Hand-over after visiting a hire firm that rents out metal-printing cells by the month.

They need a wire-arc printing arm: a floor-mounted six-axis robot arm with a MIG torch that builds steel parts bead by bead. Crews change with every hire, nobody is gentle, and a unit in the workshop earns nothing. They and similar firms would take 300 arms a year.

**Work**
- 12 kg at the tool flange, centred 100 mm ahead of its face and 50 mm off its axis.
- Reach of 1.65 m from waist axis to wrist centre.
- The waist covers the full circle, at 150°/s between beads.
- Wire end at least 500 mm beyond the flange, to reach down between finished walls.
- Beads about 3 mm wide must stack: wire position repeats within 0.3 mm.

**Limits**
- Under 310 kg with torch, for their lifting gear.
- Base with its sockets within 750 x 600 mm.
- 3.4 kW supply.
- Joint positions survive a year in store without power.
- After a waist overrun, the crew mends the arm on site with hand tools.
- Spatter, grinding dust, open workshops.

**Must fit**
- Their pedestals: three M16 on a 520 mm circle, with 25 mm guide sleeves at two.
- Tool flange to ISO 9409-1-40-4-M6.
- Their cabinets: 230 V six-axis drives, 24 V, RS-485; one size 16 B power plug and one M23 signal plug.
- Their torch cables: 250 A, gas-cooled, 1.0 mm wire, 27 mm thick in conduit, M16 union nut on a 60° nipple.

**Price:** about €30,000 ex works with torch, without cabinet.

**Maker:** a medium-sized machine builder with machining, grinding, sheet metal, welding, painting and electrical assembly. Regular suppliers cover foundry work, forging, extrusion, plastics moulding, gears, heat treatment, circuit boards and catalogue drives.

---

**What the arm has to hold**

Stretched out level, the shoulder carries the most. With estimated link masses of 47, 42, 10 and 10 kg and the 12 kg load: 9.81 x (47 x 0.35 + 42 x 0.70 + 10 x 1.08 + 10 x 1.45 + 12 x 1.69) = about 900 N m. The elbow holds about 230 N m. At the wrist, 12 kg at 185 mm ahead and 50 mm aside gives 22.6 N m on roll or bend, and 5.9 N m on the turn.

**1. Getting 1.65 m from a small base**

The shoulder stands 150 mm ahead of the waist and 445 mm up. The lower arm is 700 mm long. The forearm runs 795 mm, 115 mm above the elbow. Reach is 150 + 700 + √(795² + 115²) = 1,653 mm.

The lower arm hangs on one side of the shoulder. A fork would need a second bearing where the motor sits. One side saves that. The forearm returns over the centre plane, so the arm's weight tips the shoulder bearing sideways by no more than about 100 N m. Swinging the waist tips it far more, so that bearing's moment rating has to be checked.

**2. Three heavy joints, three bought reducers**

Cycloidal reducers bring their own main bearings. Motor torque is taken at 0.85 efficiency.

- Waist: 8 N m x 106 x 0.85 = 720 N m; reducer rated 980. Inertia is about 130 kg m², so reaching 150°/s in 0.2 s takes 1,700 of the 2,000 N m peak.
- Shoulder: 8 x 141 x 0.85 = 960 N m, axis rated 950, against 900; reducer rated 1,000. At the 2,500 N m peak, each of 14 M10 screws at radius 76 passes 2.3 kN by friction, from about 27 kN of preload.
- Elbow: 3.8 x 126 x 0.85 = 407 N m against 230; reducer rated 412.

Larger motors would soon outrun the supply: 950 N m at 128°/s already takes 2.5 kW.

The waist reducer is hollow, and a 36:104 gear pair puts its motor to one side. A solid reducer would leave the cables looping outside, in the spatter. Through the middle they pass in a 56 mm acetal liner.

**3. Keeping weight and motors away from the arc**

The shoulder has about 50 N m in hand. Moving two 1.8 kg motors from elbow to wrist would use 27 N m of that and put their plugs beside the arc. So three identical 400 W motors sit in the elbow box. They drive the forearm itself, a tube inside it and a rod inside the tube.

Forearm, elbow housing, neck and wrist fork are aluminium A356. An iron forearm would weigh about 8 kg more and add about 85 N m at the shoulder. Its stress is only a few MPa, so stiffness and casting set the wall, about 7 mm at its thinnest. Base and frame are ductile iron, where weight costs the shoulder nothing. So is the lower arm, which carries the full shoulder torque and whose weight acts at only half its length.

**4. Wrist gears the price can carry**

Precision reducers in the wrist would have less play, but the price doesn't carry more of them. Hypoid pairs need a special generator. Spur gears and milled face wheels can be made on ordinary machines.

- Roll: 12:96, then 12:84, in all 56:1. The motor's 1.27 N m gives 64 N m at 0.9 efficiency, axis rated 55, against 22.6.
- Bend: 12:108, a 1:1 pair, then 10:41, in all 36.9:1. Motor gives 42 N m, rated 40, against 27.7, as its gear also bears the turn's 5.9: 12 x 9.81 x 0.235.
- Turn: 12:84, 1:1, 10:41 and a mitre pair, in all 28.7:1. The mitre pair limits it to 10 N m, against 5.9.

The bend pinion is module 2. At 40 N m its flanks see 874 N on a 9.5 mm band, about 990 MPa, which case-hardened 16MnCr5 bears.

Play decides how beads stack, so each wrist mesh can be set to 0.02 mm at its tightest tooth. The three motors slide, three eccentric sleeves rock under set screws from outside, and shims set the face wheels and mitre gears. Wear can be taken up later.

The forearm turns in two angular-contact bearings 118.5 mm apart. Payload, wrist and forearm together put about 1.2 kN on the rear one.

**5. A torch that reaches down and can be replaced**

A 28 x 3 mm steel tube carries the torch. A 20 N side load at the wire end moves the wire about 0.25 mm by bending this tube, so the torch cable must hang freely. The wire ends 562 mm beyond the flange and 3 mm off the turn axis, so turning redirects the wire and hardly shifts it.

Tube and rod fill the forearm, so the 27 mm torch cable can't pass through. It runs outside under two straps, where a crew can change it. The price is that roll and turn stay within about half a turn each way. A phenolic insulator separates the live torch body from the arm.

**6. A full circle with a stop that gives way**

A fixed stop loses the width of stop and lug. A hanging 28 mm pin that rocks 13.4° wins it back and stops the waist about 1° past 180°. At peak torque it bears 450 MPa. In a crash it is meant to bend first. Its pivot pulls out by an M6 thread.

**7. Cables, boards and storage**

Red power and black resolver bundles rise through the waist, climb the lower arm in clamps and arc round the elbow. Both boards sit behind a gasketed cover on the base. One counts motor turns on a 2.6 Ah cell: at 0.1 mA that lasts 26,000 h. The other has a brake-release button for each axis.

**Making, at 300 a year**

- Nine castings: sand cast, since this volume doesn't pay for metal dies. They get at least 1° of draft and mostly 3 to 6 mm of stock on main faces; the lower arm has three windows that carry its core.
- Gears: turned, hobbed or face-milled, case-hardened, ground on their seats.
- Shafts, spacers, eccentrics: turned; running seats and preload faces ground.
- Sheet plates, cable brackets, cable clamps: laser cut; brackets bent.
- Motor plate: milled. Discs, caps and torch parts: turned; neck bent from copper tube; torch bracket and clamp sawn from bar and machined; extension brazed.
- Gaskets and foam: cut from sheet.
- Bought: motors with brakes and resolvers, reducers, bearings, seals, mitre gears, dampers, nozzle and contact tip.

**Assembly and service**

1. Put waist reducer, stop pin and seals into the upturned frame; screw it to the base from below; push in the cable sleeve.
2. Add waist motor, shoulder reducer and motor, then the lower arm.
3. On the bench, fit elbow reducer, motor plate and rod to the housing. Build forearm and tube into the neck and slide them over the rod.
4. Join the upper arm to the lower arm; add the elbow motor.
5. Fit the fork, set its spur meshes, then add tilt housing and shimmed face wheels.
6. Lay harnesses, connect earths, shut clamps and covers.
7. Fill with grease, run the waist end to end and check the cable lay before closing the bottom plate.
8. Test brakes, calibrate, fit the torch.

The gear rooms of waist, shoulder and elbow have fill and drain plugs; wrist fork and tilt housing have one plug each. The cell changes from outside.

**Check against the brief**

- 12 kg: met by calculation on three axes. The waist bearing's moment rating must be checked against 900 + 9.81 x 121 x 0.15 = about 1,080 N m at rest, and more in motion. The shoulder is to be tested, since its 950 against 900 N m rests on estimated link masses, and its bearing's moment rating is still to be checked. The bend has 40 - 27.7 = 12.3 N m left for the spring named below, so it is to be checked once that is sized.
- Reach: met, 1,653 mm.
- Full circle at 150°/s: met, ±180° at 2,650 motor rpm.
- Wire beyond flange: met, 562 mm.
- Repeat within 0.3 mm: missed. Bend play is 0.02/45.75 + (0.02/22 + 0.02/54)/4.1 = 0.00075 rad, or 0.5 mm at 648 mm. Gravity takes it up only while the load stays on one flank. Before release, a spring must be added between the bend face wheel and a deeper wrist cover that holds the bend gears on one flank while printing, against torch weight and cable pull. Still to be worked out are its torque, which must beat torch weight and cable pull in every printing pose yet stay within 12.3 N m over the bend's 240°, and how wheel and cover hold its ends. The model doesn't have this spring yet and still has the shallower cover. Sideways, at full reach with the wire down, roll and waist gears add (0.02/63 + 0.02/48/7) x 648 + 0.16/104/36.75 x 1,653 = 0.31 mm, so the roll's final gear must be split and its halves sprung apart, to take up its 0.2 mm share. The wire's repeatability is then to be measured, with the roll's and the reducers' play included.
- Mass: met, 275 kg with an estimated 3 kg of tool.
- Base: met, about 653 x 510 mm over sockets and feet.
- 3.4 kW: missed in the 0.2 s waist start, which ends at 1,700 x 2.62 / 0.85 = 5.2 kW. That start must be stretched beyond 0.31 s, then tested on a printing cycle.
- A year in store: met, about three years by calculation.
- Mending after an overrun: to be tested.
- Spatter and dust: to be tested.
- Torch cable: met, M16 on a 60° cone.
- Flange: the pattern matches, four M6 on 40 mm, but its 25 mm centring recess still needs the standard's H7 tolerance.
- Pedestal: the pattern matches, but the two 25 mm seats, 450 mm apart, still need close tolerances on size and spacing.
- Cabinet: voltages, RS-485 and plug sizes match; contact layouts and protocol must be asked of the buyer.
- Price: not costed; quotes are needed before release. Sand castings, three equal wrist motors and plain wrist gears serve it.

Known weak spots: near the ends of waist travel the power bundles bend to an estimated three quarters of their usual radius, so harnesses are wearing parts. The loops under the deck must be enlarged, or the cable maker must confirm a life at that radius. The bend motor has little to spare above its rated torque. No sensor guards the torch in a collision: a breakaway mount with a switch must be added at the adapter disc.

design.py (build123d, millimetres) builds the pieces and their assembly, and ends with product, the parts list, where each made piece names the folder of its shop programs. Its other words: bodies: what moves as one, the first standing still; joins: how the copies of a body hold; joints: a tree, each at 0 in the pose drawn; couples: gears, screws, belts and cables; order: each copy with the way it comes from, and how far; show: about six seconds of the product at work; stands: false if it is held, hung or bolted down; mounted: what a wall, door or bench holds; yearly: how many are made in a year; spec: the ratings, loads, sizes and flows of such a product; turn: leaves its place by turning; drives: what moves each axis; tools: tool points with their payload; harnesses: wires and cables with their ends, holds and runs, cut to length; tolerances: datums, sizes and fits that matter, by piece. Part 1 of 6:

FILE: design.py
"""Six-axis wire-arc printing arm: 12 kg payload, 1.65 m reach, with a MIG torch on an extension."""

import math
from collections import namedtuple
from functools import cache

from build123d import *


# ---------------------------------------------------------------- kinds of size

# A machined feature. way: the side that the tool comes from; top, floor: levels along that axis; at: places on the other two axes; cored: the opening that is there already; fine: a thread's pitch, if not coarse
Cut = namedtuple("Cut", "kind way size top floor at cored fine", defaults=([(0, 0)], 0, 0))
# A turned shape along z from 0: steps of (diameter, length), or (diameter, length, end diameter) for a cone
Round = namedtuple("Round", "outside bore edge", defaults=((), 0.5))
# thin: what is taken off each tooth beyond the usual backlash
Teeth = namedtuple("Teeth", "module count shift start width thin", defaults=(0,))
Keyseat = namedtuple("Keyseat", "shaft at width length")
Motor = namedtuple("Motor", "side circle spigot screw flange main tail cap shaft reach journal stator rotor stack")
Reducer = namedtuple("Reducer", "output neck flange flange_from flange_to spigot sun bore case_screw case_seat case_at screw screw_at")
Bracket = namedtuple("Bracket", "sheet radius angle foot leg foot_span leg_span foot_at clamp_at clamp_spin")
Clamp = namedtuple("Clamp", "power signal screws height")
ShoulderScrew = namedtuple("ShoulderScrew", "shoulder length thread thread_length head key")
# A sleeve whose outside is thrown toward its +y. way: the side that its flat faces; level: where that lies along it
Eccentric = namedtuple("Eccentric", "shape way level")


def circle(radius, angles, centre=(0, 0)):
    """Places on a circle: so many at even steps, or at the angles listed."""
    angles = [360 * k / angles for k in range(angles)] if isinstance(angles, int) else angles
    return [(centre[0] + radius * math.cos(math.radians(a)), centre[1] + radius * math.sin(math.radians(a))) for a in angles]


def spot(way, level, at=(0, 0), spin=0):
    """A place whose z points that way."""
    axis = "XYZ".index(way[1])
    origin, normal = list(at), [0, 0]
    origin.insert(axis, level)
    normal.insert(axis, 1 if way[0] == "+" else -1)
    return Plane(origin, x_dir=(1, 0, 0) if axis else (0, 1, 0), z_dir=normal).location * Rot(0, 0, spin)


def journal(bearing, pressed=False):
    return bearing[0] + (BEARING_PRESS if pressed else -BOND)


def housing(bearing, pressed=True):
    return bearing[1] + (BOND if not pressed else -BEARING_PRESS if bearing[1] < 60 else -LIGHT_PRESS)


def sync_mark(way, level, at):
    """A drilled dot. The two dots of a joint stand in line at its zero."""
    return Cut("drill", way, MARK, level, level + MARK_DEPTH * (1 if way[0] == "-" else -1), [at])


def pitch_of(cut):
    return cut.fine or PITCH[cut.size]


def plug_tap(way, top, floor, at=((0, 0),)):
    """The port of a DIN 906 plug, whose taper thread tightens in it about flush."""
    return Cut("tap", way, PLUG, top, floor, at, fine=PLUG_PITCH)


def grooves(clamp):
    """Where the power and the signal bundle lie across a clamp."""
    return {"power": -clamp.signal / 2 - 1, "signal": clamp.power / 2 + 1}


def clamp_taps(clamp, way, top, floor, at, across, fixing=6.5):
    """The holes under a clamp: two for its screws, and one for the screw that fixes its lower half. across: the direction of its signal groove."""
    return [Cut("tap", way, 5, top, floor, circle(clamp.screws, (across, across + 180), at)),
            Cut("tap", way, 3, top, top + math.copysign(fixing, floor - top), circle(grooves(clamp)["signal"], [across], at))]


def length_of(shape):
    return sum(step[1] for step in shape.outside)


def tip(teeth):
    return teeth.module * (teeth.count + 2 + 2 * teeth.shift)


def centres(one, other):
    return one.module * (one.count + other.count) / 2


def meshing(wheel, spin, toward, pinion):
    """How far the pinion is turned when it meshes with the wheel from that direction."""
    return toward + 180 - 180 / pinion.count + (toward - spin) * wheel.count / pinion.count


# ---------------------------------------------------------------- axes

SHOULDER = (150, 445)
LOWER_ARM, ELBOW_OFFSET, FOREARM, FLANGE = 700, 115, 795, 85
POSE = {"waist": 0, "shoulder": 35, "elbow": -12, "roll": 0, "bend": 92, "turn": 0}
RANGE = {"waist": (-180, 180), "shoulder": (-95, 155), "elbow": (-180, 75), "roll": (-400, 400), "bend": (-120, 120), "turn": (-400, 400)}

WORLD = Location()
ARM = Pos(SHOULDER[0], 0, SHOULDER[1]) * Rot(0, POSE["shoulder"], 0)
ELBOW = ARM * Pos(0, 0, LOWER_ARM) * Rot(0, POSE["elbow"], 0)
FORE = ELBOW * Pos(0, 0, ELBOW_OFFSET)
WRIST = FORE * Pos(FOREARM, 0, 0)
TILT = WRIST * Rot(0, POSE["bend"], 0)

# ---------------------------------------------------------------- shop sizes and standard parts

STOCK, DRAFT, LEAD_IN, POCKET_CORNER = 3, 1.5, 0.5, 11
FUNNEL_ANGLE, FUNNEL_DEEP = 30, 2.5  # the cone that leads an O-ring into its bore
PRESS, LIGHT_PRESS, SLIP = 0.03, 0.02, 0.04
# One ring of each bearing is pressed, and goes on first; the other slides on and, unless it floats, is set in retaining compound. Deep-groove bearings have clearance C3
BEARING_PRESS, BOND = 0.01, 0.02
# Each gear's teeth are this much thin. Every mesh of the wrist is then set to 0.02 of play at its tightest tooth: by sliding the motor, by an eccentric, or by a shim
BACKLASH, MOTOR_SLIDE, THROW = 0.02, 0.2, 0.4
# Two set screws bear side by side on the flat of each eccentric. From outside the shut housing, with the gears in mesh, they rock it
# up to 15 degrees, which is 0.1 of centre distance either way. Both tightened, they lock it and press it into its seat
ROCK_SCREW, ROCK_APART, FLAT_WIDE, FLAT_DEEP = (6, 20), 7, 7, 7
MARK, MARK_DEPTH = 3, 1.5
PITCH = {3: 0.5, 4: 0.7, 5: 0.8, 6: 1, 8: 1.25, 10: 1.5, 12: 1.75, 16: 2, 20: 2.5, 22: 1.5}
CLEAR = {3: 3.4, 4: 4.5, 5: 5.5, 6: 6.6, 8: 9, 10: 11, 12: 13.5, 16: 18.5}
HEAD = {3: 5.5, 4: 7, 5: 8.5, 6: 10, 8: 13, 10: 16, 12: 18}  # ISO 4762
BUTTON_HEAD = {4: (7.6, 2.2, 2.5), 6: (10.5, 3.3, 4)}  # ISO 7380: across, high, key
SINK = {3: 6, 4: 8, 5: 9.5, 6: 11, 8: 15, 10: 18, 12: 20}
HEX_KEY = {3: 2.5, 4: 3, 5: 4, 6: 5, 8: 6, 10: 8, 12: 10}
KEY_DEPTH = {3: (1.8, 1.4), 4: (2.5, 1.8), 6: (3.5, 2.8), 8: (4, 3.3)}  # DIN 6885: in the shaft, in the hub
CORNERS = (45, 135, 225, 315)
PLUG, PLUG_PITCH, PLUG_LENGTH, FIXTURE_HOLE = 10, 1, 8, 6.6
DOWEL, DOWEL_LENGTH = 6, 12
FACE_SHIM, SPINDLE_SHIM, FLANGE_SHIM, TILT_SHIM, FOREARM_SHIM = (15, 19, 0.5), (15, 19, 1), (20, 26, 1), (60, 65, 0.5), (70, 78, 0.5)
MITRE_WASHER, PINION_WASHER, EARTH_WASHER, EARTH_BAR_WASHER = (6.4, 17, 3), (8.4, 28, 5), (6.4, 11, 0.7), (4.3, 8, 0.5)
# Bearings and seals as bore, outside, width
B6001, B6201, B3201, B71902, B7004, ROD_BUSH = (12, 28, 8), (12, 32, 10), (12, 32, 15.9), (15, 28, 7), (20, 42, 12), (12, 16, 10)
B6805, B61812, B61815, B71914, B7016 = (25, 37, 7), (60, 78, 10), (75, 95, 10), (70, 100, 16), (80, 125, 22)
SPIGOT_CORD, SPIGOT_RING_LEVEL, SLEEVE_RING, SLEEVE_RING_LEVEL, SQUEEZE = 2, 10, (65, 3), 37, 0.2
SLEEVE_SEAL, ROLL_SEAL, FLANGE_SEAL, TUBE_SEAL, ROD_SEAL, TILT_SEAL = (68, 85, 10), (90, 125, 12), (26, 37, 7), (25, 35, 7), (12, 16, 3), (60, 72, 4)

# ---------------------------------------------------------------- motors and reducers

LARGE = Motor(side=124, circle=145, spigot=110, screw=8, flange=22, main=148, tail=50, cap=55, shaft=24, reach=58, journal=30, stator=104, rotor=60, stack=100)
MEDIUM = Motor(side=116, circle=130, spigot=110, screw=8, flange=16, main=140, tail=54, cap=55, shaft=19, reach=50, journal=25, stator=92, rotor=50, stack=80)
SMALL = Motor(side=60, circle=70, spigot=50, screw=5, flange=8, main=62, tail=36, cap=24, shaft=17, reach=24, journal=17, stator=50, rotor=30, stack=42)
MOTOR_SPIGOT, SHAFT_SHOULDER = 2.5, 3
SHAFT_TAP = {LARGE: (8, 19), MEDIUM: (6, 16)}  # DIN 332 D centre holes: thread, depth
MOTOR_SEAL = {LARGE: (30, 42, 7), MEDIUM: (25, 35, 7), SMALL: (17, 23, 3)}  # each shaft stands in a gear room, so the motors come with a lip seal in the spigot
MOTOR_AMPS, BRAKE_AMPS = {LARGE: 9, MEDIUM: 4, SMALL: 1.6}, {LARGE: 0.8, MEDIUM: 0.5, SMALL: 0.3}
SOCKET_RISE, SOCKET_APART = 19, 18

CARRIER_FLANGE, DISC, END_FLANGE, PLANET, REDUCER_HEIGHT, ECCENTRIC, RING_PINS = 26, 9, 8, 7, 63, 1.5, 40
WAIST_REDUCER = Reducer(output=176, neck=204, flange=260, flange_from=21, flange_to=37, spigot=216, sun=84, bore=70,
                        case_screw=10, case_seat=21, case_at=circle(120, [22.5 * k for k in range(16) if k % 8]), screw=12, screw_at=circle(68, 9))
SHOULDER_REDUCER = Reducer(output=172, neck=224, flange=224, flange_from=5, flange_to=40, spigot=190, sun=22, bore=0,
                           case_screw=8, case_seat=14, case_at=circle(103, 16), screw=10, screw_at=circle(76, range(10, 360, 20)))
ELBOW_REDUCER = Reducer(output=118, neck=160, flange=160, flange_from=5, flange_to=20, spigot=130, sun=16, bore=0,
                        case_screw=6, case_seat=12, case_at=circle(72, 16), screw=8, screw_at=circle(47, 12))
RATIO = {"waist": 36.75, "shoulder": 141, "elbow": 126}

# ---------------------------------------------------------------- base

BASE_FOOT_R, BASE_TOP_R, DECK, DECK_UNDER, WAIST_FACE = 194, 162, 132, 108, 131
BASE_ROOM_R = 172
FOOT_CIRCLE, FOOT_R, FOOT_HEIGHT = 260, 30, 42
BOX_REAR, BOX_FRONT, BOX_HALF, BOX_TOP, BOX_WALL = -330, -205, 117, 186, 17
TUNNEL_HALF, TUNNEL_FOAM, REBATE = 76, 12, 6
LUG_HALF, LUG_FRONT, LUG_TOP = 12, -170, 158
BASE_CLAMP_AT, BASE_CLAMP_LEVEL, EARTH_AT, EARTH_LEVEL, EARTH_PAD = -180, 68, (-231, 78), 36, 18  # the seats of clamp and earth screw are left bare
BASE_CLAMP, ARM_CLAMP, MOTOR_CLAMP, WRIST_CLAMP = Clamp(23, 15, 27, 15.5), Clamp(17, 12.5, 19.5, 12.5), Clamp(17, 10.5, 19.5, 12.5), Clamp(14.5, 11, 23, 12.5)
CLAMP_THICK, CLAMP_BITE, CLAMP_FLOOR = 15, 0.5, 3.5
BOTTOM_SHEET, BOTTOM_R, BOTTOM_SCREW = 2, 186, (4, 10)  # button heads, which stay inside the rebate
BOTTOM_AT = [*circle(180, (0, 60, 120, 240, 300)), *[(x, y) for x in (-315, -230) for y in (-106, 106)]]
DRAIN, DRAIN_AT = 12, [(0, 0), *circle(24, 6), *circle(110, 6)]  # what falls through the waist drops out here
BOX_BAR, BOX_BAR_DEEP = (72, 86), 12  # the bar across the box's mouth, where panel and service cover meet
PANEL_AT, SERVICE_AT = ([(y, z) for y in (-106, 106) for z in levels] for levels in ((20, 64), (94, 160)))
GUIDE_SEAT, GUIDE_DEPTH = 25, 10  # two feet stand on the guide sleeves of the foundation
SLEEVE_AT = circle(41, 3)
FOOT_AT = circle(FOOT_CIRCLE, 3)
# The waist gear drains through its carrier and along the deck to a plug in the far side
OUTLET, OUTLET_AT, OUTLET_LEVEL, OUTLET_MOUTH, OUTLET_RING = 6, (-14, 78), 120, 167, (8, 2)
OUTLET_RING_FLOOR, OUTLET_PLUG_AT = WAIST_FACE - (1 - SQUEEZE) * OUTLET_RING[1], [(OUTLET_AT[0], OUTLET_LEVEL)]
BASE_CUTS = [
    Cut("sink", "+Z", 36, FOOT_HEIGHT + 2, FOOT_HEIGHT - 2, FOOT_AT),
    Cut("pocket", "+Z", (30, 2 * BOX_HALF + 30), BOX_TOP, BOX_TOP / 2 - 1, [(BOX_REAR - 15, 0)]),
    Cut("face", "-Z", (640, 520), -STOCK, 0, [(-20, 0)]),
    Cut("pocket", "-Z", (30, 2 * BOX_HALF + 30), 0, BOX_TOP / 2 + 1, [(BOX_REAR - 15, 0)]),
    Cut("recess", "-Z", 2 * BOTTOM_R + 2, 0, REBATE, cored=2 * BASE_ROOM_R - 8),
    Cut("pocket", "-Z", (140, 226), 0, REBATE, [(BOX_FRONT - 74, 0)]),
    Cut("pocket", "-Z", (90, 140), 0, REBATE, [(BOX_FRONT + 15, 0)]),
    Cut("pocket", "-Z", (44, 96), BASE_CLAMP_LEVEL - STOCK, BASE_CLAMP_LEVEL, [(BASE_CLAMP_AT, 0)]),
    Cut("tap", "-Z", 4, REBATE, REBATE + 10, BOTTOM_AT),
    *clamp_taps(BASE_CLAMP, "-Z", BASE_CLAMP_LEVEL, BASE_CLAMP_LEVEL + 11, (BASE_CLAMP_AT, 0), -90),
    Cut("sink", "-Z", EARTH_PAD + 4, EARTH_LEVEL - STOCK, EARTH_LEVEL, [EARTH_AT]),
    Cut("tap", "-Z", 6, EARTH_LEVEL, EARTH_LEVEL + 13, [EARTH_AT]),
    Cut("seat", "-Z", GUIDE_SEAT, 0, GUIDE_DEPTH, FOOT_AT[1:]),
]
DECK_CUTS = [
    Cut("recess", "-Z", 162, DECK_UNDER, DECK_UNDER + 2, cored=50),
    Cut("funnel", "-Z", WAIST_REDUCER.bore, DECK_UNDER + 2, DECK_UNDER + 2 + FUNNEL_DEEP, cored=50),  # the sleeve's O-ring comes from below
    Cut("recess", "+Z", 204, DECK + 2 * STOCK, DECK + STOCK, cored=50),
    Cut("seat", "+Z", WAIST_REDUCER.output, DECK + STOCK, WAIST_FACE, cored=50),
    Cut("seat", "+Z", WAIST_REDUCER.bore, WAIST_FACE, DECK_UNDER, cored=50),
    Cut("drill", "+Z", CLEAR[12], WAIST_FACE, DECK_UNDER, WAIST_REDUCER.screw_at),
    Cut("tap", "+Z", 5, WAIST_FACE, DECK_UNDER, SLEEVE_AT),
    Cut("sink", "+Z", OUTLET_RING[0] + 2 * OUTLET_RING[1], WAIST_FACE, OUTLET_RING_FLOOR, [OUTLET_AT]),
    Cut("drill", "+Z", OUTLET, OUTLET_RING_FLOOR, OUTLET_LEVEL, [OUTLET_AT]),
]
BASE_HOLES = [Cut("drill", "+Z", CLEAR[16], FOOT_HEIGHT - 2, -1, FOOT_AT), Cut("tap", "-X", 5, BOX_REAR, BOX_REAR + 11, PANEL_AT + SERVICE_AT),
              plug_tap("+Y", OUTLET_MOUTH, OUTLET_MOUTH - 16, OUTLET_PLUG_AT), Cut("drill", "+Y", PLUG - PLUG_PITCH, OUTLET_MOUTH, OUTLET_AT[1] - 2, OUTLET_PLUG_AT),
              sync_mark("+Z", DECK, (0, 138))]
SLEEVE = Round([(94, 6), (WAIST_REDUCER.bore - SLIP, SLEEVE_RING_LEVEL - 8), (WAIST_REDUCER.bore - 2 * (1 - SQUEEZE) * SLEEVE_RING[1], 4),
                (WAIST_REDUCER.bore - SLIP, 5), (SLEEVE_SEAL[0] - SLIP, 94), (SLEEVE_SEAL[0] - SLIP, 6, 64)], [(60, 144)])
LINER = Round([(94, 4), (59.9, 145)], [(63, 1.5, 59), (59, 3.5, 56), (56, 141), (56, 3, 58)], 0.3)  # the cables turn on this
# Shoulder screws to ISO 7379 hold both flanges: they tighten on the deck, and not on the liner's acetal
SLEEVE_SCREW = ShoulderScrew(shoulder=6, length=SLEEVE.outside[0][1] + LINER.outside[0][1], thread=5, thread_length=9.5, head=(10, 4.5), key=3)
SLEEVE_CUTS = [Cut("drill", "-Z", CLEAR[SLEEVE_SCREW.shoulder], 0, 7, SLEEVE_AT)]

# The connector panel and, over it, the service cover with both boards, seen from inside the base
PANEL, PANEL_HALF, PANEL_SHEET, PANEL_SPAN, SERVICE_SPAN, GASKET = spot("+X", BOX_REAR), 113, 4, (3, 78.5), (79.5, 183), 1
SERVICE = PANEL * Pos(0, 0, -GASKET * (1 - SQUEEZE))
POWER_AT, POWER_WINDOW, SIGNAL_AT, SIGNAL_HOLE, BATTERY_AT = (35, 49), (82, 35), (-43, 49), 20, (-79, 45)
EARTH_BAR, EARTH_BAR_AT, EARTH_BAR_EARS, EARTH_WAYS, EARTH_PITCH = (86, 9, 7), (POWER_AT[0], 20), 38, 8, 8
EARTH_BAR_SCREW_AT, EARTH_WAY_AT = circle(EARTH_BAR_EARS, 2, EARTH_BAR_AT), [EARTH_PITCH * (k - (EARTH_WAYS - 1) / 2) for k in range(EARTH_WAYS)]
POWER_SCREW_AT = [(POWER_AT[0] + u, POWER_AT[1] + v) for u in (-51.5, 51.5) for v in (-16, 16)]  # size 16 B bulkhead housing
SIGNAL_SCREW_AT = circle(16, CORNERS, SIGNAL_AT)
CELL, CELL_HOLE, CELL_HOLDER, CELL_EARS = (14.5, 50.5), 20, 46, 17  # size AA
CELL_NECK = CELL[1] - CELL_HOLDER + 1
BATTERY_SCREW_AT = circle(CELL_EARS, (90, 270), BATTERY_AT)
BOARD, STANDOFF = 1.6, 10
MEASURE_BOARD, MEASURE_AT, BRAKE_BOARD, BRAKE_AT = (116, 76), (-35, 129), (66, 76), (60, 129)
MEASURE_HOLES, BRAKE_HOLES = ([(u * (w / 2 - 5), v * (h / 2 - 5)) for u in (-1, 1) for v in (-1, 1)] for w, h in (MEASURE_BOARD, BRAKE_BOARD))
STANDOFF_AT = [(at[0] + u, at[1] + v) for at, holes in ((MEASURE_AT, MEASURE_HOLES), (BRAKE_AT, BRAKE_HOLES)) for u, v in holes]
# The brake buttons end below the cover's face, under a lid that two thumb screws hold
BUTTON_AT, BUTTON, BUTTON_WELL, BUTTON_SUNK = [(u, v) for v in (20, 2) for u in (-19, 0, 19)], 7, 13, 1
LID, LID_AT = (84, 36), (BRAKE_AT[0], BRAKE_AT[1] + 11)
LID_SCREW_AT = circle(34, 2, LID_AT)
MEASURE_PLACE = SERVICE * Pos(*MEASURE_AT, STANDOFF)
BRAKE_PLACE = SERVICE * Pos(*BRAKE_AT, STANDOFF + BOARD) * Rot(0, 180, 0)
PANEL_TAPS = [Cut("tap", "+Z", d, 0, -PANEL_SHEET - 2, at) for d, at in ((3, SIGNAL_SCREW_AT + BATTERY_SCREW_AT), (4, POWER_SCREW_AT + EARTH_BAR_SCREW_AT))]
SERVICE_TAPS = [Cut("tap", "+Z", d, 0, -PANEL_SHEET - 2, at) for d, at in ((3, STANDOFF_AT), (4, LID_SCREW_AT))]

# ---------------------------------------------------------------- lower arm

ARM_FOOT_R, ARM_HEAD_R, ARM_FLANGE_R, HEAD_FLANGE_R, ARM_PILLAR_R, ARM_WALL = 90, 68, 108, 81, 64, 8
ARM_OUTER, ARM_FLOOR, ARM_SEAT, ARM_PARTING, ARM_INNER, OUTPUT_FACE, ARM_FACE = -215, -130, -124, -122, -105, -100, -97
ARM_WINDOWS = [(78, 96, 44), (LOWER_ARM - 44, 80, 36)]  # ovals: place, width, height
ARM_SLOT = (340, 48, 210)
ARM_BOSS_AT = [(s * x, z) for x, z in ((60, 225), (54, 435)) for s in (-1, 1)]
ARM_CLAMPS = [(0, 172, 0), (2, 592, 30)]  # x, z, slant
FOOT_SCREW_AT = circle(76, [70, 90, 110, *range(170, 371, 20)])
HEAD_SCREW_AT = circle(47, [*range(0, 181, 30), 240, 270, 300], (0, LOWER_ARM))
ARM_FIXTURE = Cut("drill", "+Y", FIXTURE_HOLE, ARM_INNER, ARM_INNER - ARM_WALL - 1, [(x, ARM_SLOT[0] + z) for x in (-13, 13) for z in (-84, 84)])
SLOT_TAPS = clamp_taps(ARM_CLAMP, "+Y", ARM_INNER, ARM_INNER - ARM_WALL - 2.5, (0, ARM_SLOT[0]), 0, ARM_WALL + 1)
ARM_CUTS = [
    Cut("recess", "+Y", 2 * ARM_FLANGE_R + 4, ARM_FACE + STOCK, ARM_FACE),
    Cut("face", "+Y", (166, 166), ARM_FACE + STOCK, ARM_FACE, [(0, LOWER_ARM)]),
    Cut("seat", "+Y", SHOULDER_REDUCER.output, ARM_FACE, OUTPUT_FACE),
    Cut("seat", "+Y", ELBOW_REDUCER.output, ARM_FACE, OUTPUT_FACE, [(0, LOWER_ARM)]),
    Cut("drill", "+Y", CLEAR[10], OUTPUT_FACE, ARM_SEAT - 1, FOOT_SCREW_AT),
    Cut("drill", "+Y", CLEAR[8], OUTPUT_FACE, ARM_SEAT - 1, HEAD_SCREW_AT),
    Cut("sink", "-Y", SINK[10], ARM_FLOOR - 8, ARM_SEAT, FOOT_SCREW_AT),
    Cut("sink", "-Y", SINK[8], ARM_OUTER + 20, ARM_SEAT, HEAD_SCREW_AT),
    Cut("tap", "-Y", 6, ARM_OUTER - 3, ARM_OUTER + 7, ARM_BOSS_AT),
    Cut("tap", "-Y", 8, ARM_OUTER, ARM_OUTER + 11, circle(21, 2, (0, 495))),
    *[tap for x, z, slant in ARM_CLAMPS for tap in clamp_taps(ARM_CLAMP, "-Y", ARM_OUTER, ARM_OUTER + 12, (x, z), -slant)],
]
ARM_TAPER = math.degrees(math.asin((ARM_FOOT_R - ARM_HEAD_R) / LOWER_ARM))
SHOULDER_MARK = -36  # the direction of the shoulder's sync marks
FOOT_MARK_PLACE = Rot(0, -SHOULDER_MARK, 0)
FOOT_MARK, HEAD_MARK = Cut("drill", "+X", 6, ARM_FLANGE_R, ARM_FLANGE_R - 10, [(-114, 0)]), sync_mark("+Z", LOWER_ARM + HEAD_FLANGE_R, (0, ARM_PARTING + 3))
PAD, PAD_SEAT = (50, 30, 16), 3  # polyurethane on a steel plate
PAD_TAP = Cut("tap", "+Z", 6, 0, -11)
ARM_PAD = Rot(0, -ARM_TAPER, 0) * Pos(ARM_FOOT_R, ARM_PARTING, 290) * Rot(0, 0, -3) * spot("+X", 0, (-PAD[1] / 2, 0), 90)

# The shoulder's stop: just past each end of the range, a pad on a lug behind the arm presses squarely on the frame's buttress
OVERRUN, STOP_LUG, STOP_FROM, STOP_LUG_TOP, BUTTRESS_TOP = 2, 29, 119, -68, -101
STOP_TO, PAD_PRESSED = STOP_FROM + PAD[0], PAD[2] - 2.5
STOP_FACES = [Pos(SHOULDER[0], (STOP_LUG_TOP + BUTTRESS_TOP) / 2, SHOULDER[1]) * Rot(0, end + s * (OVERRUN + STOP_LUG), s * DRAFT) * Rot(0, s * 90, 0) for s, end in zip((-1, 1), RANGE["shoulder"])]  # z runs into the buttress
LUG_FACES = [(s, Rot(0, s * STOP_LUG, 0) * Pos(-s * PAD_PRESSED, 0, 0)) for s in (-1, 1)]  # z runs out along the face
STOP_PADS = [face * Pos(0, ARM_INNER - ARM_WALL, STOP_FROM + PAD[0] / 2) * Rot(0, 0, s * DRAFT) * spot("+X" if s > 0 else "-X", 0, (STOP_LUG_TOP - ARM_INNER + ARM_WALL - PAD[1] / 2 - 1, 0), 90) for s, face in LUG_FACES]

# The elbow's stop: one damper, spigoted into the housing, meets either flank of the lower arm
DAMPER_SPIGOT, DAMPER_SUNK, DAMPER_FACE = 24, 8, -104
DAMPER = Round([(DAMPER_SPIGOT - SLIP, DAMPER_SUNK), (44, 30)], [(0, DAMPER_SUNK + 16), (SINK[12], 14)], 2)
DAMPER_HOLE = [Cut("sink", "-Z", CLEAR[12], 0, DAMPER.bore[0][1])]
ELBOW_FREE = math.radians(180 - (RANGE["elbow"][1] - RANGE["elbow"][0]) / 2 - OVERRUN)
ELBOW_DAMPER_AT = circle((ARM_HEAD_R + DAMPER.outside[1][0] / 2) / math.sin(ELBOW_FREE - math.radians(ARM_TAPER)), [90 + sum(RANGE["elbow"]) / 2])

# ---------------------------------------------------------------- turning frame

# The waist pair runs on fixed centres with 0.16 of backlash, which allows 0.2 of centre error and run-out and is 0.15 minutes of arc behind the reducer
WAIST_THIN = 0.06
CENTRE_TEETH, WAIST_TEETH = Teeth(2, 104, 0, 0, 16, WAIST_THIN), Teeth(2, 36, 0, 0, 18, WAIST_THIN)
WAIST_MOTOR_AT, PLINTH = (-centres(CENTRE_TEETH, WAIST_TEETH), 0), 300
SKIRT_R, SKIRT_FACE, CENTRE_LEVEL, CENTRE_BEARING_LEVEL, GEAR_ROOF, SEAL_LEVEL, DOME = 135, WAIST_FACE + WAIST_REDUCER.flange_to, 206, 226, 228, 237, 257
HUB_R, HUB_NEAR, HUB_FAR, CHIN = 120, OUTPUT_FACE + SHOULDER_REDUCER.flange_to, 45, 246
EYE_AT, STOP_AT = (14, 524), (185, 0)
PLINTH_HALF, PLINTH_SIDE = 69, [(-216, 238, 44), (-190, 189, 30), (-114, 189, 30), (-77, 230, 30), (-77, 350, 30), (-206, 350, 30)]  # x, z, corner radius
BUTTRESS_SIDE = [(-5, 372, 24), (28, 284, 60), (16, 196, 24), (76, 196, 24), (146, 268, 44), (152, 410, 24), (-5, 430, 24)]
TOWER_ROOMS = [([(48, 256, 14), (112, 256, 14), (114, 316, 14), (48, 346, 14)], -80, 14), ([(6, 254, 14), (136, 258, 14), (136, 290, 14), (6, 300, 14)], -24, 20)]  # outline, near and far end
MOTOR_WEB, MOTOR_WEB_HOLE = 10, 48  # inside the hub
WEB_HALF, WEB_PANEL, WEB_PANEL_DEEP = 15, [(-52, 362, 6), (-52, 440, 12), (-12, 468, 6), (0, 392, 12)], 4
CENTRE_SCREW_AT = circle(50, 6)
CENTRE_WHEEL = Round([(tip(CENTRE_TEETH), 16)], [(WAIST_REDUCER.sun, 8), (180, 8)])
CENTRE_WHEEL_CUTS = [Cut("drill", "+Z", CLEAR[6], 8, -1, CENTRE_SCREW_AT)]
WAIST_PINION = Round([(tip(WAIST_TEETH), 18), (44, 74)], [(32, 36.5), (LARGE.shaft, 55.5)])
# The stop pin rocks in a slot, so that the lug on the base stops the waist just past 180 degrees either way.
# It bears the drive's peak torque; in a crash it bends, sparing pivot, lug and gear, and is replaced: the pivot is drawn by the M6 thread in its end
STOP_PIVOT_LEVEL, STOP_DROP, STOP_SLOT, STOP_SWING = CHIN + 34, 140, (29, 45), 13.4
STOP_PIN, STOP_PIVOT = Round([(28, STOP_DROP + 12)], edge=1), Round([(12 + LIGHT_PRESS, 80)], [(0, 68), (6, 12)], 1)
STOP_HOLE = [Cut("drill", "+X", 12.2, 14, -15, [(0, STOP_DROP)])]
STOP_PIVOT_HOLE = Cut("drill", "+X", 12, STOP_AT[0] + 60, STOP_AT[0] - 36, [(0, STOP_PIVOT_LEVEL)])
FRAME_BRACKET = Bracket(sheet=5, radius=6, angle=25, foot=34, leg=46, foot_span=(-31, 31), leg_span=(-31, 31), foot_at=[(-22, -16), (-22, 16)], clamp_at=(34, 0), clamp_spin=0)
FRAME_BRACKETS = [Pos(-25, -90, DOME) * Rot(0, 0, -68), Pos(-16, 92, DOME) * Rot(0, 0, 95)]
FRAME_PLUG_AT = [(46, 212), *circle(84, (90, 270), SHOULDER)]  # the shoulder gear is filled at the top and drained at the bottom
FRAME_FIXTURE = [Cut("drill", "+Y", FIXTURE_HOLE, MOTOR_WEB, -1, circle(38, 6, SHOULDER)),
                 Cut("drill", "-Z", FIXTURE_HOLE, SKIRT_FACE, DOME - 14, circle(126, (56.25, 78.75, 101.25, 123.75)))]
FRAME_CUTS = [
    Cut("recess", "-Z", 2 * SKIRT_R + 4, SKIRT_FACE - 6, SKIRT_FACE, cored=200),
    Cut("seat", "-Z", WAIST_REDUCER.spigot, SKIRT_FACE, GEAR_ROOF - 2, cored=204),
    Cut("tap", "-Z", 10, SKIRT_FACE, SKIRT_FACE + 22, WAIST_REDUCER.case_at),
    Cut("recess", "-Z", 60, CHIN - 26, CHIN, [STOP_AT]),
    Cut("pocket", "-Z", STOP_SLOT, CHIN, STOP_PIVOT_LEVEL + 16, [STOP_AT]),
    Cut("pocket", "+Z", (154, 170), PLINTH + 5, PLINTH, [(WAIST_MOTOR_AT[0] - 14, 0)]),
    *[Cut("pocket", "+Z", (78, 72), DOME + 20, DOME, [at]) for at in ((-32.5, -78), (-20, 78))],
    Cut("seat", "+Z", LARGE.spigot, PLINTH, PLINTH - 5, [WAIST_MOTOR_AT], 80),
    Cut("tap", "+Z", 8, PLINTH, PLINTH - 16, circle(LARGE.circle / 2, CORNERS, WAIST_MOTOR_AT)),
    Cut("seat", "-Z", housing(B61815), GEAR_ROOF, CENTRE_BEARING_LEVEL + B61815[2], cored=72),
    Cut("seat", "-Z", SLEEVE_SEAL[1], CENTRE_BEARING_LEVEL + B61815[2], SEAL_LEVEL + SLEEVE_SEAL[2], cored=72),
    Cut("recess", "-Y", SHOULDER_REDUCER.flange + 4, HUB_NEAR - STOCK - 4, HUB_NEAR, [SHOULDER], 176),
    Cut("seat", "-Y", SHOULDER_REDUCER.spigot, HUB_NEAR, HUB_NEAR + 26, [SHOULDER], 176),
    Cut("tap", "-Y", 8, HUB_NEAR, HUB_NEAR + 17, circle(103, 16, SHOULDER)),
    Cut("sink", "-Y", 22, -134, -116, FRAME_PLUG_AT[:1]),
    plug_tap("-Y", -116, -90, FRAME_PLUG_AT[:1]),
    Cut("recess", "+Y", 200, HUB_FAR + STOCK, HUB_FAR, [SHOULDER], 96),
    Cut("seat", "+Y", LARGE.spigot, HUB_FAR, HUB_FAR - 5, [SHOULDER], 96),
    Cut("tap", "+Y", 8, HUB_FAR, HUB_FAR - 16, circle(LARGE.circle / 2, CORNERS, SHOULDER)),
    Cut("drill", "+Y", PLUG - PLUG_PITCH, HUB_FAR, -2, FRAME_PLUG_AT[1:]),
    plug_tap("+Y", HUB_FAR, HUB_FAR - 12, FRAME_PLUG_AT[1:]),
]
CHIN_RECESS = Cut("recess", "+X", 40, 253, 241, [(0, 312)])
BRACKET_SCREW_AT = [tuple((place * Pos(*at)).position)[:2] for place in FRAME_BRACKETS for at in FRAME_BRACKET.foot_at]
FRAME_TAPS = [Cut("tap", "+Z", 5, DOME, DOME - 11, BRACKET_SCREW_AT)]
(MARK_X, MARK_Z), = circle(132, [SHOULDER_MARK], SHOULDER)
FRAME_MARKS = [sync_mark("+Y", SKIRT_R, (0, SKIRT_FACE + 5)), sync_mark("+X", MARK_X, (-34, MARK_Z))]

# ---------------------------------------------------------------- elbow gearing

MOTOR_TEETH = Teeth(1, 12, 0.4, 0, 10)
ROLL_TEETH, BEND_TEETH, TURN_TEETH = Teeth(1, 96, -0.4, 0, 8), Teeth(1, 108, -0.4, 0, 8), Teeth(1, 84, -0.4, 0, 8)
LAY_TEETH, FINAL_TEETH = Teeth(1.5, 12, 0.4, 46, 18), Teeth(1.5, 84, -0.4, 0, 16)
WRIST_TEETH, SIDE_TEETH, FACE_TEETH, MITRE_TEETH = Teeth(1, 44, 0, 0, 10), Teeth(2, 10, 0.4, 118, 11), 41, Teeth(1.5, 24, 0, 0, 8)
PLATE_REAR, PLATE_FRONT = 60, 84
WHEEL_LEVEL = {"turn": 87, "bend": 100, "roll": 111}
FINAL_LEVEL, HOUSE_FRONT, FOREARM_REAR, FOREARM_FRONT = 123, 143, 146, 615
ROLL_AT = (0, ELBOW_OFFSET)
LAY_AT = (centres(LAY_TEETH, FINAL_TEETH), ELBOW_OFFSET)
SHAFT_SPIN, LAY_SPIN = 180 / WRIST_TEETH.count, meshing(FINAL_TEETH, 0, 0, LAY_TEETH)
FIRST_STAGE = {"roll": (ROLL_TEETH, LAY_AT, LAY_SPIN, 56), "bend": (BEND_TEETH, ROLL_AT, SHAFT_SPIN, 112), "turn": (TURN_TEETH, ROLL_AT, SHAFT_SPIN, 34)}  # wheel, its place and spin, direction of its motor
MOTOR_AT = {axis: circle(centres(wheel, MOTOR_TEETH), [toward], at)[0] for axis, (wheel, at, _, toward) in FIRST_STAGE.items()}
MOTOR_SPIN = {axis: meshing(wheel, spin, toward, MOTOR_TEETH) for axis, (wheel, _, spin, toward) in FIRST_STAGE.items()}
SHANK, SHANK_LEVEL = 10, PLATE_FRONT - 18
PINIONS = {axis: Round([(SHANK - SLIP, level - 1 - SHANK_LEVEL), (tip(MOTOR_TEETH), MOTOR_TEETH.width)], edge=0.3) for axis, level in WHEEL_LEVEL.items()}
PINION_KEYS = [Keyseat(SHANK, 9, 3, 10)]
TURN_WHEEL = Round([(tip(TURN_TEETH), 8), (26, 3)], [(13, 11)], 0.3)
BEND_WHEEL = Round([(tip(BEND_TEETH), 8), (38, 10)], [(24, 18)], 0.3)
ROLL_WHEEL = Round([(tip(ROLL_TEETH), 8), (28, 3)], [(15, 11)], 0.3)
LAY_SHAFT = Round([(journal(B6001), 8), (14.5, 26), (15 + PRESS, 12), (tip(LAY_TEETH), 18), (15, 3), (journal(B6001), 8)], edge=0.3)
LAY_KEYS = [Keyseat(15, 40, 4, 8)]
# The bearing next to the intermediate shaft's pinion stands in an eccentric cup, which sets the final mesh; the roll motor is slid home after it
CUP_SEAT, CUP_LENGTH, CUP_AT = 32, 44, (LAY_AT[0], LAY_AT[1] + THROW)
CUP = Eccentric(Round([(CUP_SEAT - BOND, CUP_LENGTH)], [(housing(B6001), B6001[2]), (22, 2), (12, CUP_LENGTH - B6001[2] - 2)]), "+X", CUP_LENGTH / 2)
CUP_FLAT, CUP_SCREW_AT = CUP_AT[0] + CUP_SEAT / 2 - FLAT_DEEP, circle(ROCK_APART, (90, 270), (HOUSE_FRONT + CUP.level, CUP_AT[1]))
FOREARM_PILOT, FOREARM_THROAT = 44, 38  # bored through to the wide core, so that the tube's rear bearing passes
# The forearm grows more with heat than the steel tube. The tube's front bearing is bonded against the shoulder of its disc; the rear one is only greased, and slides in the final gear
TUBE_FLOAT = 0.5
FINAL_GEAR = Round([(tip(FINAL_TEETH), 16), (78, 7), (FOREARM_PILOT - SLIP, 8)], [TUBE_SEAL[1:], (33, 17 - TUBE_FLOAT), (housing(B6805, False), B6805[2] + TUBE_FLOAT)])
FINAL_SCREW_AT = circle(28.5, 8)
FINAL_GEAR_CUTS = [Cut("sink", "-Z", SINK[5], 0, 5.5, FINAL_SCREW_AT), Cut("drill", "-Z", CLEAR[5], 5.5, 24, FINAL_SCREW_AT)]
# The rod's bush lies clear of the tube gear's seat, and is pressed in on a sizing mandrel.
# A lip seal round each end of the tube, and one round the rod, keep each gear room's grease in it; the forearm between them is dry
TUBE_TRACK, TUBE_JOURNAL = TUBE_SEAL[0] - SLIP, (journal(B6805, True), 8)
DRIVE_TUBE = Round([(24 + PRESS, 18), (TUBE_TRACK, 28), TUBE_JOURNAL, (28, 453), TUBE_JOURNAL, (TUBE_TRACK, 10), (24 + PRESS, 11)],
                   [(15, 514), (ROD_BUSH[1] - LIGHT_PRESS, ROD_BUSH[2] + ROD_SEAL[2]), (16.5, 9)], 0.3)
TUBE_KEYS = [Keyseat(24, 9, 4, 8), Keyseat(24, 530, 4, 8)]
# The rod's front gear goes on when the arm is shut, so it slides on by hand: keyed, bonded, and held by a clip
ROD_CLIP, ROD_END = (9, 18.5, 1.1), 2  # DIN 6799: groove, outside, thickness
DRIVE_ROD = Round([(journal(B6001), 8), (13 + PRESS, 14), (14, 513), (ROD_BUSH[0] - SLIP, 26), (11 - BOND, WRIST_TEETH.width), (ROD_CLIP[0], ROD_CLIP[2] + 0.1), (11 - BOND, ROD_END)], edge=0.2)
ROD_KEYS = [Keyseat(13, 16.5, 4, 8), Keyseat(11, 566, 4, 8)]
# The disc is chilled and pressed into the forearm, which closes its bore to the bearing's bond gap. Two tapped holes draw it out
DISC_SEAT, DISC_PRESS, DISC_LEVEL = 70, 0.05, FOREARM_FRONT - 10
BEARING_DISC = Round([(DISC_SEAT + DISC_PRESS, 13), (44, 5)], [(B6805[1] + SLIP, 9), (33, 2), TUBE_SEAL[1:]])
DISC_TAPS = [Cut("tap", "+Z", 5, 13, 5, circle(28.5, (90, 270)))]
PLATE_SIZE, PLATE_AT = (203, 130), (39.5, 151)
PLATE_SCREW_AT = [(y, z) for y in (-50, 50, 120) for z in (94, 210)]
PLATE_DOWEL_AT = [(-24, 94), (104, 94)]
SMALL_SCREW_AT = [p for at in MOTOR_AT.values() for p in circle(SMALL.circle / 2, CORNERS, at)]
# The rod's bearing alone holds it lengthways: the collars of two ISO 7380-2 screws lap over its outer ring
KEEPER, KEEPER_AT = (4, 8, 9.4), circle(17.5, (90, 270), ROLL_AT)  # thread, length, collar
PLATE_CUTS = [
    Cut("tap", "+X", KEEPER[0], PLATE_FRONT, PLATE_FRONT - KEEPER[1] - 1.5, KEEPER_AT),
    Cut("seat", "+X", housing(B6001), PLATE_FRONT, PLATE_FRONT - 8, [ROLL_AT, LAY_AT]),
    Cut("sink", "+X", 22, PLATE_FRONT - 8, PLATE_FRONT - 9, [ROLL_AT, LAY_AT]),
    Cut("drill", "+X", 20, PLATE_FRONT, PLATE_REAR - 1, list(MOTOR_AT.values())),
    Cut("drill", "+X", CLEAR[5], PLATE_FRONT, PLATE_REAR - 1, PLATE_SCREW_AT),
    Cut("recess", "-X", SMALL.spigot + 2 * MOTOR_SLIDE, PLATE_REAR, PLATE_REAR + 3, list(MOTOR_AT.values()), 18),
    Cut("tap", "-X", 5, PLATE_REAR, PLATE_REAR + 9.5, SMALL_SCREW_AT),
    Cut("ream", "-X", DOWEL, PLATE_REAR, PLATE_REAR + 7, PLATE_DOWEL_AT),
]

# ---------------------------------------------------------------- elbow housing, neck and forearm

HOUSE_NEAR, HOUSE_PARTING, HOUSE_FAR, HOUSE_TOP, HOUSE_FLOOR, CASE_FLOOR, HOUSE_R, ROOF_R = -77, 30, 156, 232, 62, 32, 24, 35
HOUSE_REAR, CASE_REAR, COVER_WALL = -96, 65, 5
# The dome of the rear cover: depth, how far flanks, roof and floor are drawn in, and the corner radius
COVER_ROWS = [(11, 2, 7, 1.5, 34), (23, 7, 21, 5, 38), (34, 17, 40, 13, 42), (43, 35, 63, 27, 36), (48, 64, 88, 47, 15)]
ELBOW_HUB_R, ELBOW_NEAR, ELBOW_FAR, JAW, JAW_FRONT = 95, OUTPUT_FACE + ELBOW_REDUCER.flange_to, 85, -42, 178
JAW_SIDE = [(20, JAW - 4, 8), (JAW_FRONT + 10, JAW - 4, 20), (HOUSE_FRONT + 4, CASE_FLOOR - 2, 30), (HOUSE_FRONT + 4, 66, 8), (20, 70, 8)]
JAW_POCKET = [(103, 33, 9), (103, JAW + 8, 22), (JAW_FRONT - 5, JAW + 8, 10), (133, 33, 9)]
HEEL_AT, HEEL_R = (-58, 46), 15  # the heel under the near rear corner, which the cover carries on
NECK_PLATE, NECK_D, NECK_FRONT = 158, 156, 298
HUMP, HUMP_FRONT = (-60, 134, 136, 215, 22), 188  # the step on the neck's flange: its corners in y and z, and their radius
CUP_BOSS_R = 30
NECK_SCREW_AT = [*[(y, z) for near, z in ((-49, 39.5), (-42, 224.5)) for y in (near, 48, 120)], *[(y, z) for y in (-70.5, 149.5) for z in (58, 190)]]
NECK_DOWEL_AT = [(-70.5, 172), (149.5, 126)]
COVER_SCREW_AT = [(-61, 79), (-59, 212), (140, 79), (138, 212)]
GROMMET_AT, GROMMET_HOLE, FAR_CLAMP_AT = (-56, 104), 40, (104, 70)
UNDER_CLAMP_AT, BRACKET_FIX_AT = (-100, 14), (-106, 14)  # on the foot of the elbow bracket: its clamp, and its own screw
ELBOW_BRACKET = Bracket(sheet=5, radius=6, angle=90, foot=132, leg=50, foot_span=(0, 28), leg_span=(-88, 28), foot_at=circle(ARM_CLAMP.screws, (180, 0), UNDER_CLAMP_AT), clamp_at=(28, -56), clamp_spin=180)
ELBOW_BRACKET_X = 210
JAW_SCREW_AT = [(ELBOW_BRACKET_X + x, y) for x, y in (*ELBOW_BRACKET.foot_at, BRACKET_FIX_AT)]

BRACKET_FOOT_CUTS = [Cut("countersink", "-Z", 5, 0, ELBOW_BRACKET.sheet + 1, [BRACKET_FIX_AT]), clamp_taps(ARM_CLAMP, "-Z", 0, ELBOW_BRACKET.sheet, UNDER_CLAMP_AT, 0)[1]]
HOUSE_PLUG_AT = [(112, 150), (0, 20), (128, 90), (-20, 0)]  # wrist drive: fill, elbow gear: drain, wrist drive: drain, elbow gear: fill
HOUSE_SIDE_AT = [(x, z) for x in (-68, 100) for z in (197, 120)]
HUB_WEB, HUB_WEB_HOLE = (HOUSE_PARTING - 4, HOUSE_PARTING + 4), 44
HOUSE_FIXTURE = [Cut("drill", "+X", FIXTURE_HOLE, PLATE_REAR + STOCK, PLATE_REAR - 21, [(y, z) for y in (-8, 14, 34, 68, 88) for z in (92, 211)]),  # the motor plate shuts these
                 Cut("drill", "+Y", FIXTURE_HOLE, HUB_WEB[1], HUB_WEB[0] - 1, circle(43, 6))]
HOUSE_CUTS = [
    Cut("face", "+X", (240, 218), HOUSE_FRONT + 9, HOUSE_FRONT, [(40, 139)]),
    Cut("pocket", "+X", (PLATE_SIZE[0] + 2, PLATE_SIZE[1] + 2), PLATE_REAR + STOCK + 1, PLATE_REAR, [PLATE_AT]),
    Cut("pocket", "+X", (56, 26), JAW_FRONT - 6, 76, [(14, JAW - 13)]),
    Cut("recess", "+X", 134, HOUSE_FRONT, FINAL_LEVEL - 3, [ROLL_AT], 110),  # room round the final gear
    Cut("tap", "+X", 6, HOUSE_FRONT, HOUSE_FRONT - 15, NECK_SCREW_AT),
    Cut("ream", "+X", DOWEL, HOUSE_FRONT, HOUSE_FRONT - 6, NECK_DOWEL_AT),
    Cut("ream", "+X", DOWEL, PLATE_REAR, PLATE_REAR - 6, PLATE_DOWEL_AT),
    Cut("face", "-X", (240, 216), HOUSE_REAR - 5, HOUSE_REAR, [(40, 128)]),
    Cut("tap", "-X", 5, HOUSE_REAR, HOUSE_REAR + 12, COVER_SCREW_AT),
    Cut("recess", "-Y", ELBOW_REDUCER.flange + 4, ELBOW_NEAR - STOCK, ELBOW_NEAR, cored=116),
    Cut("seat", "-Y", ELBOW_REDUCER.spigot, ELBOW_NEAR, ELBOW_NEAR + 46, cored=116),
    Cut("tap", "-Y", 6, ELBOW_NEAR, ELBOW_NEAR + 14, ELBOW_REDUCER.case_at),
    Cut("face", "-Y", (44, 44), DAMPER_FACE - STOCK, DAMPER_FACE, ELBOW_DAMPER_AT),
    Cut("seat", "-Y", DAMPER_SPIGOT, DAMPER_FACE, DAMPER_FACE + DAMPER_SUNK + 1, ELBOW_DAMPER_AT),
    Cut("tap", "-Y", 12, DAMPER_FACE, DAMPER_FACE + 27, ELBOW_DAMPER_AT),
    Cut("tap", "-Y", 6, HOUSE_NEAR, HOUSE_NEAR + 6, HOUSE_SIDE_AT),
    Cut("pocket", "+Y", (149, 149), ELBOW_FAR + STOCK, ELBOW_FAR, [(-15, -15)]),
    Cut("seat", "+Y", MEDIUM.spigot, ELBOW_FAR, ELBOW_FAR - 5, cored=84),
    Cut("tap", "+Y", 8, ELBOW_FAR, ELBOW_FAR - 18, circle(MEDIUM.circle / 2, CORNERS)),
    Cut("recess", "+Y", GROMMET_HOLE, HOUSE_FAR, HOUSE_FAR - 10, [GROMMET_AT]),
    *clamp_taps(WRIST_CLAMP, "+Y", HOUSE_FAR + 4, HOUSE_FAR - 7.5, FAR_CLAMP_AT, 0),
    plug_tap("+Y", HOUSE_FAR, HOUSE_FAR - 16, HOUSE_PLUG_AT[:1]),
]
HOUSE_TAPS = [
    Cut("tap", "+X", 5, PLATE_REAR, PLATE_REAR - 13, PLATE_SCREW_AT),
    Cut("tap", "-Z", 5, JAW, JAW + 13, JAW_SCREW_AT),
    plug_tap("-Z", -ELBOW_HUB_R, -54, [HOUSE_PLUG_AT[1]]),
    plug_tap("-Z", CASE_FLOOR, CASE_FLOOR + 18, [HOUSE_PLUG_AT[2]]),
    plug_tap("-X", -ELBOW_HUB_R, -54, [HOUSE_PLUG_AT[3]]),
    sync_mark("-Y", HOUSE_NEAR, (0, ELBOW_HUB_R + 5)),
]
COVER_RIM, COVER_SEAT, COVER_HEEL = HOUSE_REAR + 2, HOUSE_REAR - 10, HOUSE_REAR - 42
COVER_CUTS = [
    Cut("face", "+X", (240, 210), COVER_RIM, HOUSE_REAR - 1 + SQUEEZE, [(40, 131)]),
    Cut("drill", "+X", CLEAR[5], HOUSE_REAR - 1 + SQUEEZE, COVER_SEAT - 2, COVER_SCREW_AT),
    Cut("recess", "-X", 17, COVER_HEEL - 1, COVER_SEAT, COVER_SCREW_AT),
]
FRONT_BEARING_LEVEL = 262
NECK_CUTS = [
    Cut("face", "-X", (240, 210), HOUSE_FRONT - STOCK, HOUSE_FRONT, [(38, 132)]),
    Cut("seat", "-X", housing(B71914), HOUSE_FRONT, FOREARM_REAR + FOREARM_SHIM[2] + B71914[2], [ROLL_AT], 84),
    Cut("bore", "-X", CUP_SEAT, HOUSE_FRONT, HOUSE_FRONT + CUP_LENGTH + 0.5, [CUP_AT]),
    Cut("drill", "-X", CLEAR[6], HOUSE_FRONT, NECK_PLATE, NECK_SCREW_AT),
    Cut("ream", "-X", DOWEL, HOUSE_FRONT, HOUSE_FRONT + 7, NECK_DOWEL_AT),
    Cut("face", "+X", (160, 160), NECK_FRONT + STOCK, NECK_FRONT, [ROLL_AT]),
    Cut("seat", "+X", housing(B7016), NECK_FRONT, FRONT_BEARING_LEVEL, [ROLL_AT], 108),
    Cut("sink", "+X", 16, NECK_PLATE + 6, NECK_PLATE - 3, NECK_SCREW_AT),
]
NECK_HOLES = [Cut("tap", "+Y", ROCK_SCREW[0], LAY_AT[0] + CUP_BOSS_R, CUP_FLAT + 2, CUP_SCREW_AT), sync_mark("+Y", NECK_D / 2 + 0.2, (NECK_FRONT - 4, ELBOW_OFFSET))]
SEAL_RING = Round([(ROLL_SEAL[0] - 3, 3, ROLL_SEAL[0]), (ROLL_SEAL[0], 13)], [(journal(B7016) - PRESS, 16)])  # the hard track of the forearm's seal
FOREARM_JOURNAL = [(journal(B71914), 18), (journal(B71914), 6, 76), (76, 90), (journal(B7016), 24 + length_of(SEAL_RING))]
FOREARM_SKIN = [(300, 78), (308, 78), (338, 50), (562, 44), (606, 72), (FOREARM_FRONT + 5, 72)]  # place, radius
WRIST_SCREW_AT, WRIST_DOWEL_AT = [(y, z) for y in (-20, 20) for z in (-51, 51)], circle(51, (90, 270))
FOREARM_LENGTH = FOREARM_FRONT - FOREARM_REAR
FOREARM_CUTS = [
    Cut("tap", "-Z", 5, 0, 14, FINAL_SCREW_AT),
    Cut("face", "+Z", (148, 148), FOREARM_LENGTH + 5, FOREARM_LENGTH),
    Cut("seat", "+Z", DISC_SEAT, FOREARM_LENGTH, DISC_LEVEL - FOREARM_REAR, cored=58),
    Cut("tap", "+Z", 8, FOREARM_LENGTH, FOREARM_LENGTH - 17, WRIST_SCREW_AT),
    Cut("ream", "+Z", DOWEL, FOREARM_LENGTH, FOREARM_LENGTH - 6, WRIST_DOWEL_AT),
]
FOREARM_MARK = [sync_mark("+X", FOREARM_SKIN[0][1], (0, FOREARM_SKIN[0][0] - FOREARM_REAR + 2.5))]

# ---------------------------------------------------------------- wrist, from its centre

WRIST_REAR = FOREARM_FRONT - FOREARM
# x, half width, top, depth of the belly, corner radius
WRIST_ROWS = [(WRIST_REAR - 6, 73, 72, 72, 70), (-155, 74, 70, 73, 61), (-124, 73, 66, 73, 42), (-93, 70, 63, 72, 24), (-62, 67, 60.5, 68, 15), (-31, 66, 58.5, 61, 10), (0, 66, 58, 58, 9)]
CHEEK_R, CHEEK_IN, CHEEK_OUT, THROAT, TILT_HALF = WRIST_ROWS[-1][2], 31.5, 63, -36, 29
WHEEL_ROOM, COVER_RECESS, COVER_SPIGOT, COVER_PRESS = 102, 105, 3.5, 0.12
PINION_ROOM, THROAT_CORNER = 27, 6  # the throat's corners carry the walls of the pinions' rooms
TILT_BEARING_LEVEL, SIDE_OFFSET, CHAMBER_FLOOR, SIDE_FLOOR, WRIST_SEAT = 36, centres(WRIST_TEETH, WRIST_TEETH), -141, -65, -125
SIDE_AT = [(-SIDE_OFFSET, 0), (SIDE_OFFSET, 0)]
# Each pinion shaft runs in an eccentric cartridge. It sets the spur mesh once the fork is on the forearm; the face wheels are shimmed after that
CARTRIDGE_SEAT, CARTRIDGE_LENGTH, CARTRIDGE_AT = 36, SIDE_FLOOR - CHAMBER_FLOOR, [(y, THROW) for y, _ in SIDE_AT]
CARTRIDGE = Eccentric(Round([(CARTRIDGE_SEAT - BOND, CARTRIDGE_LENGTH)],
                            [(housing(B6201, False), 12.5), (18, CARTRIDGE_LENGTH - 14.5 - B3201[2]), (25, 2), (housing(B3201, False), B3201[2])]), "+Y", 46)
CARTRIDGE_FLAT, CARTRIDGE_SCREW_AT = THROW + CARTRIDGE_SEAT / 2 - FLAT_DEEP, [at for y, _ in SIDE_AT for at in circle(ROCK_APART, (90, 270), (CHAMBER_FLOOR + CARTRIDGE.level, y))]
KEEL, KEEL_AT, KEEL_SLOPE, KEEL_HIGH = [(-66, -16, 17), (0, 0, 21)], (-99, 41, -53), 13, 30  # the two lugs under the fork
WRIST_LUG_AT, WRIST_LUG_R, WRIST_LUG_HIGH = (-22, -42, 44), 5.5, 23
GEAR_LEVEL = {"bend": -170, "turn": -158}
WRIST_PLUG_AT = [(-160, 0)]
SPOT_FACE = 48  # the flats on which the holes of the setting screws start
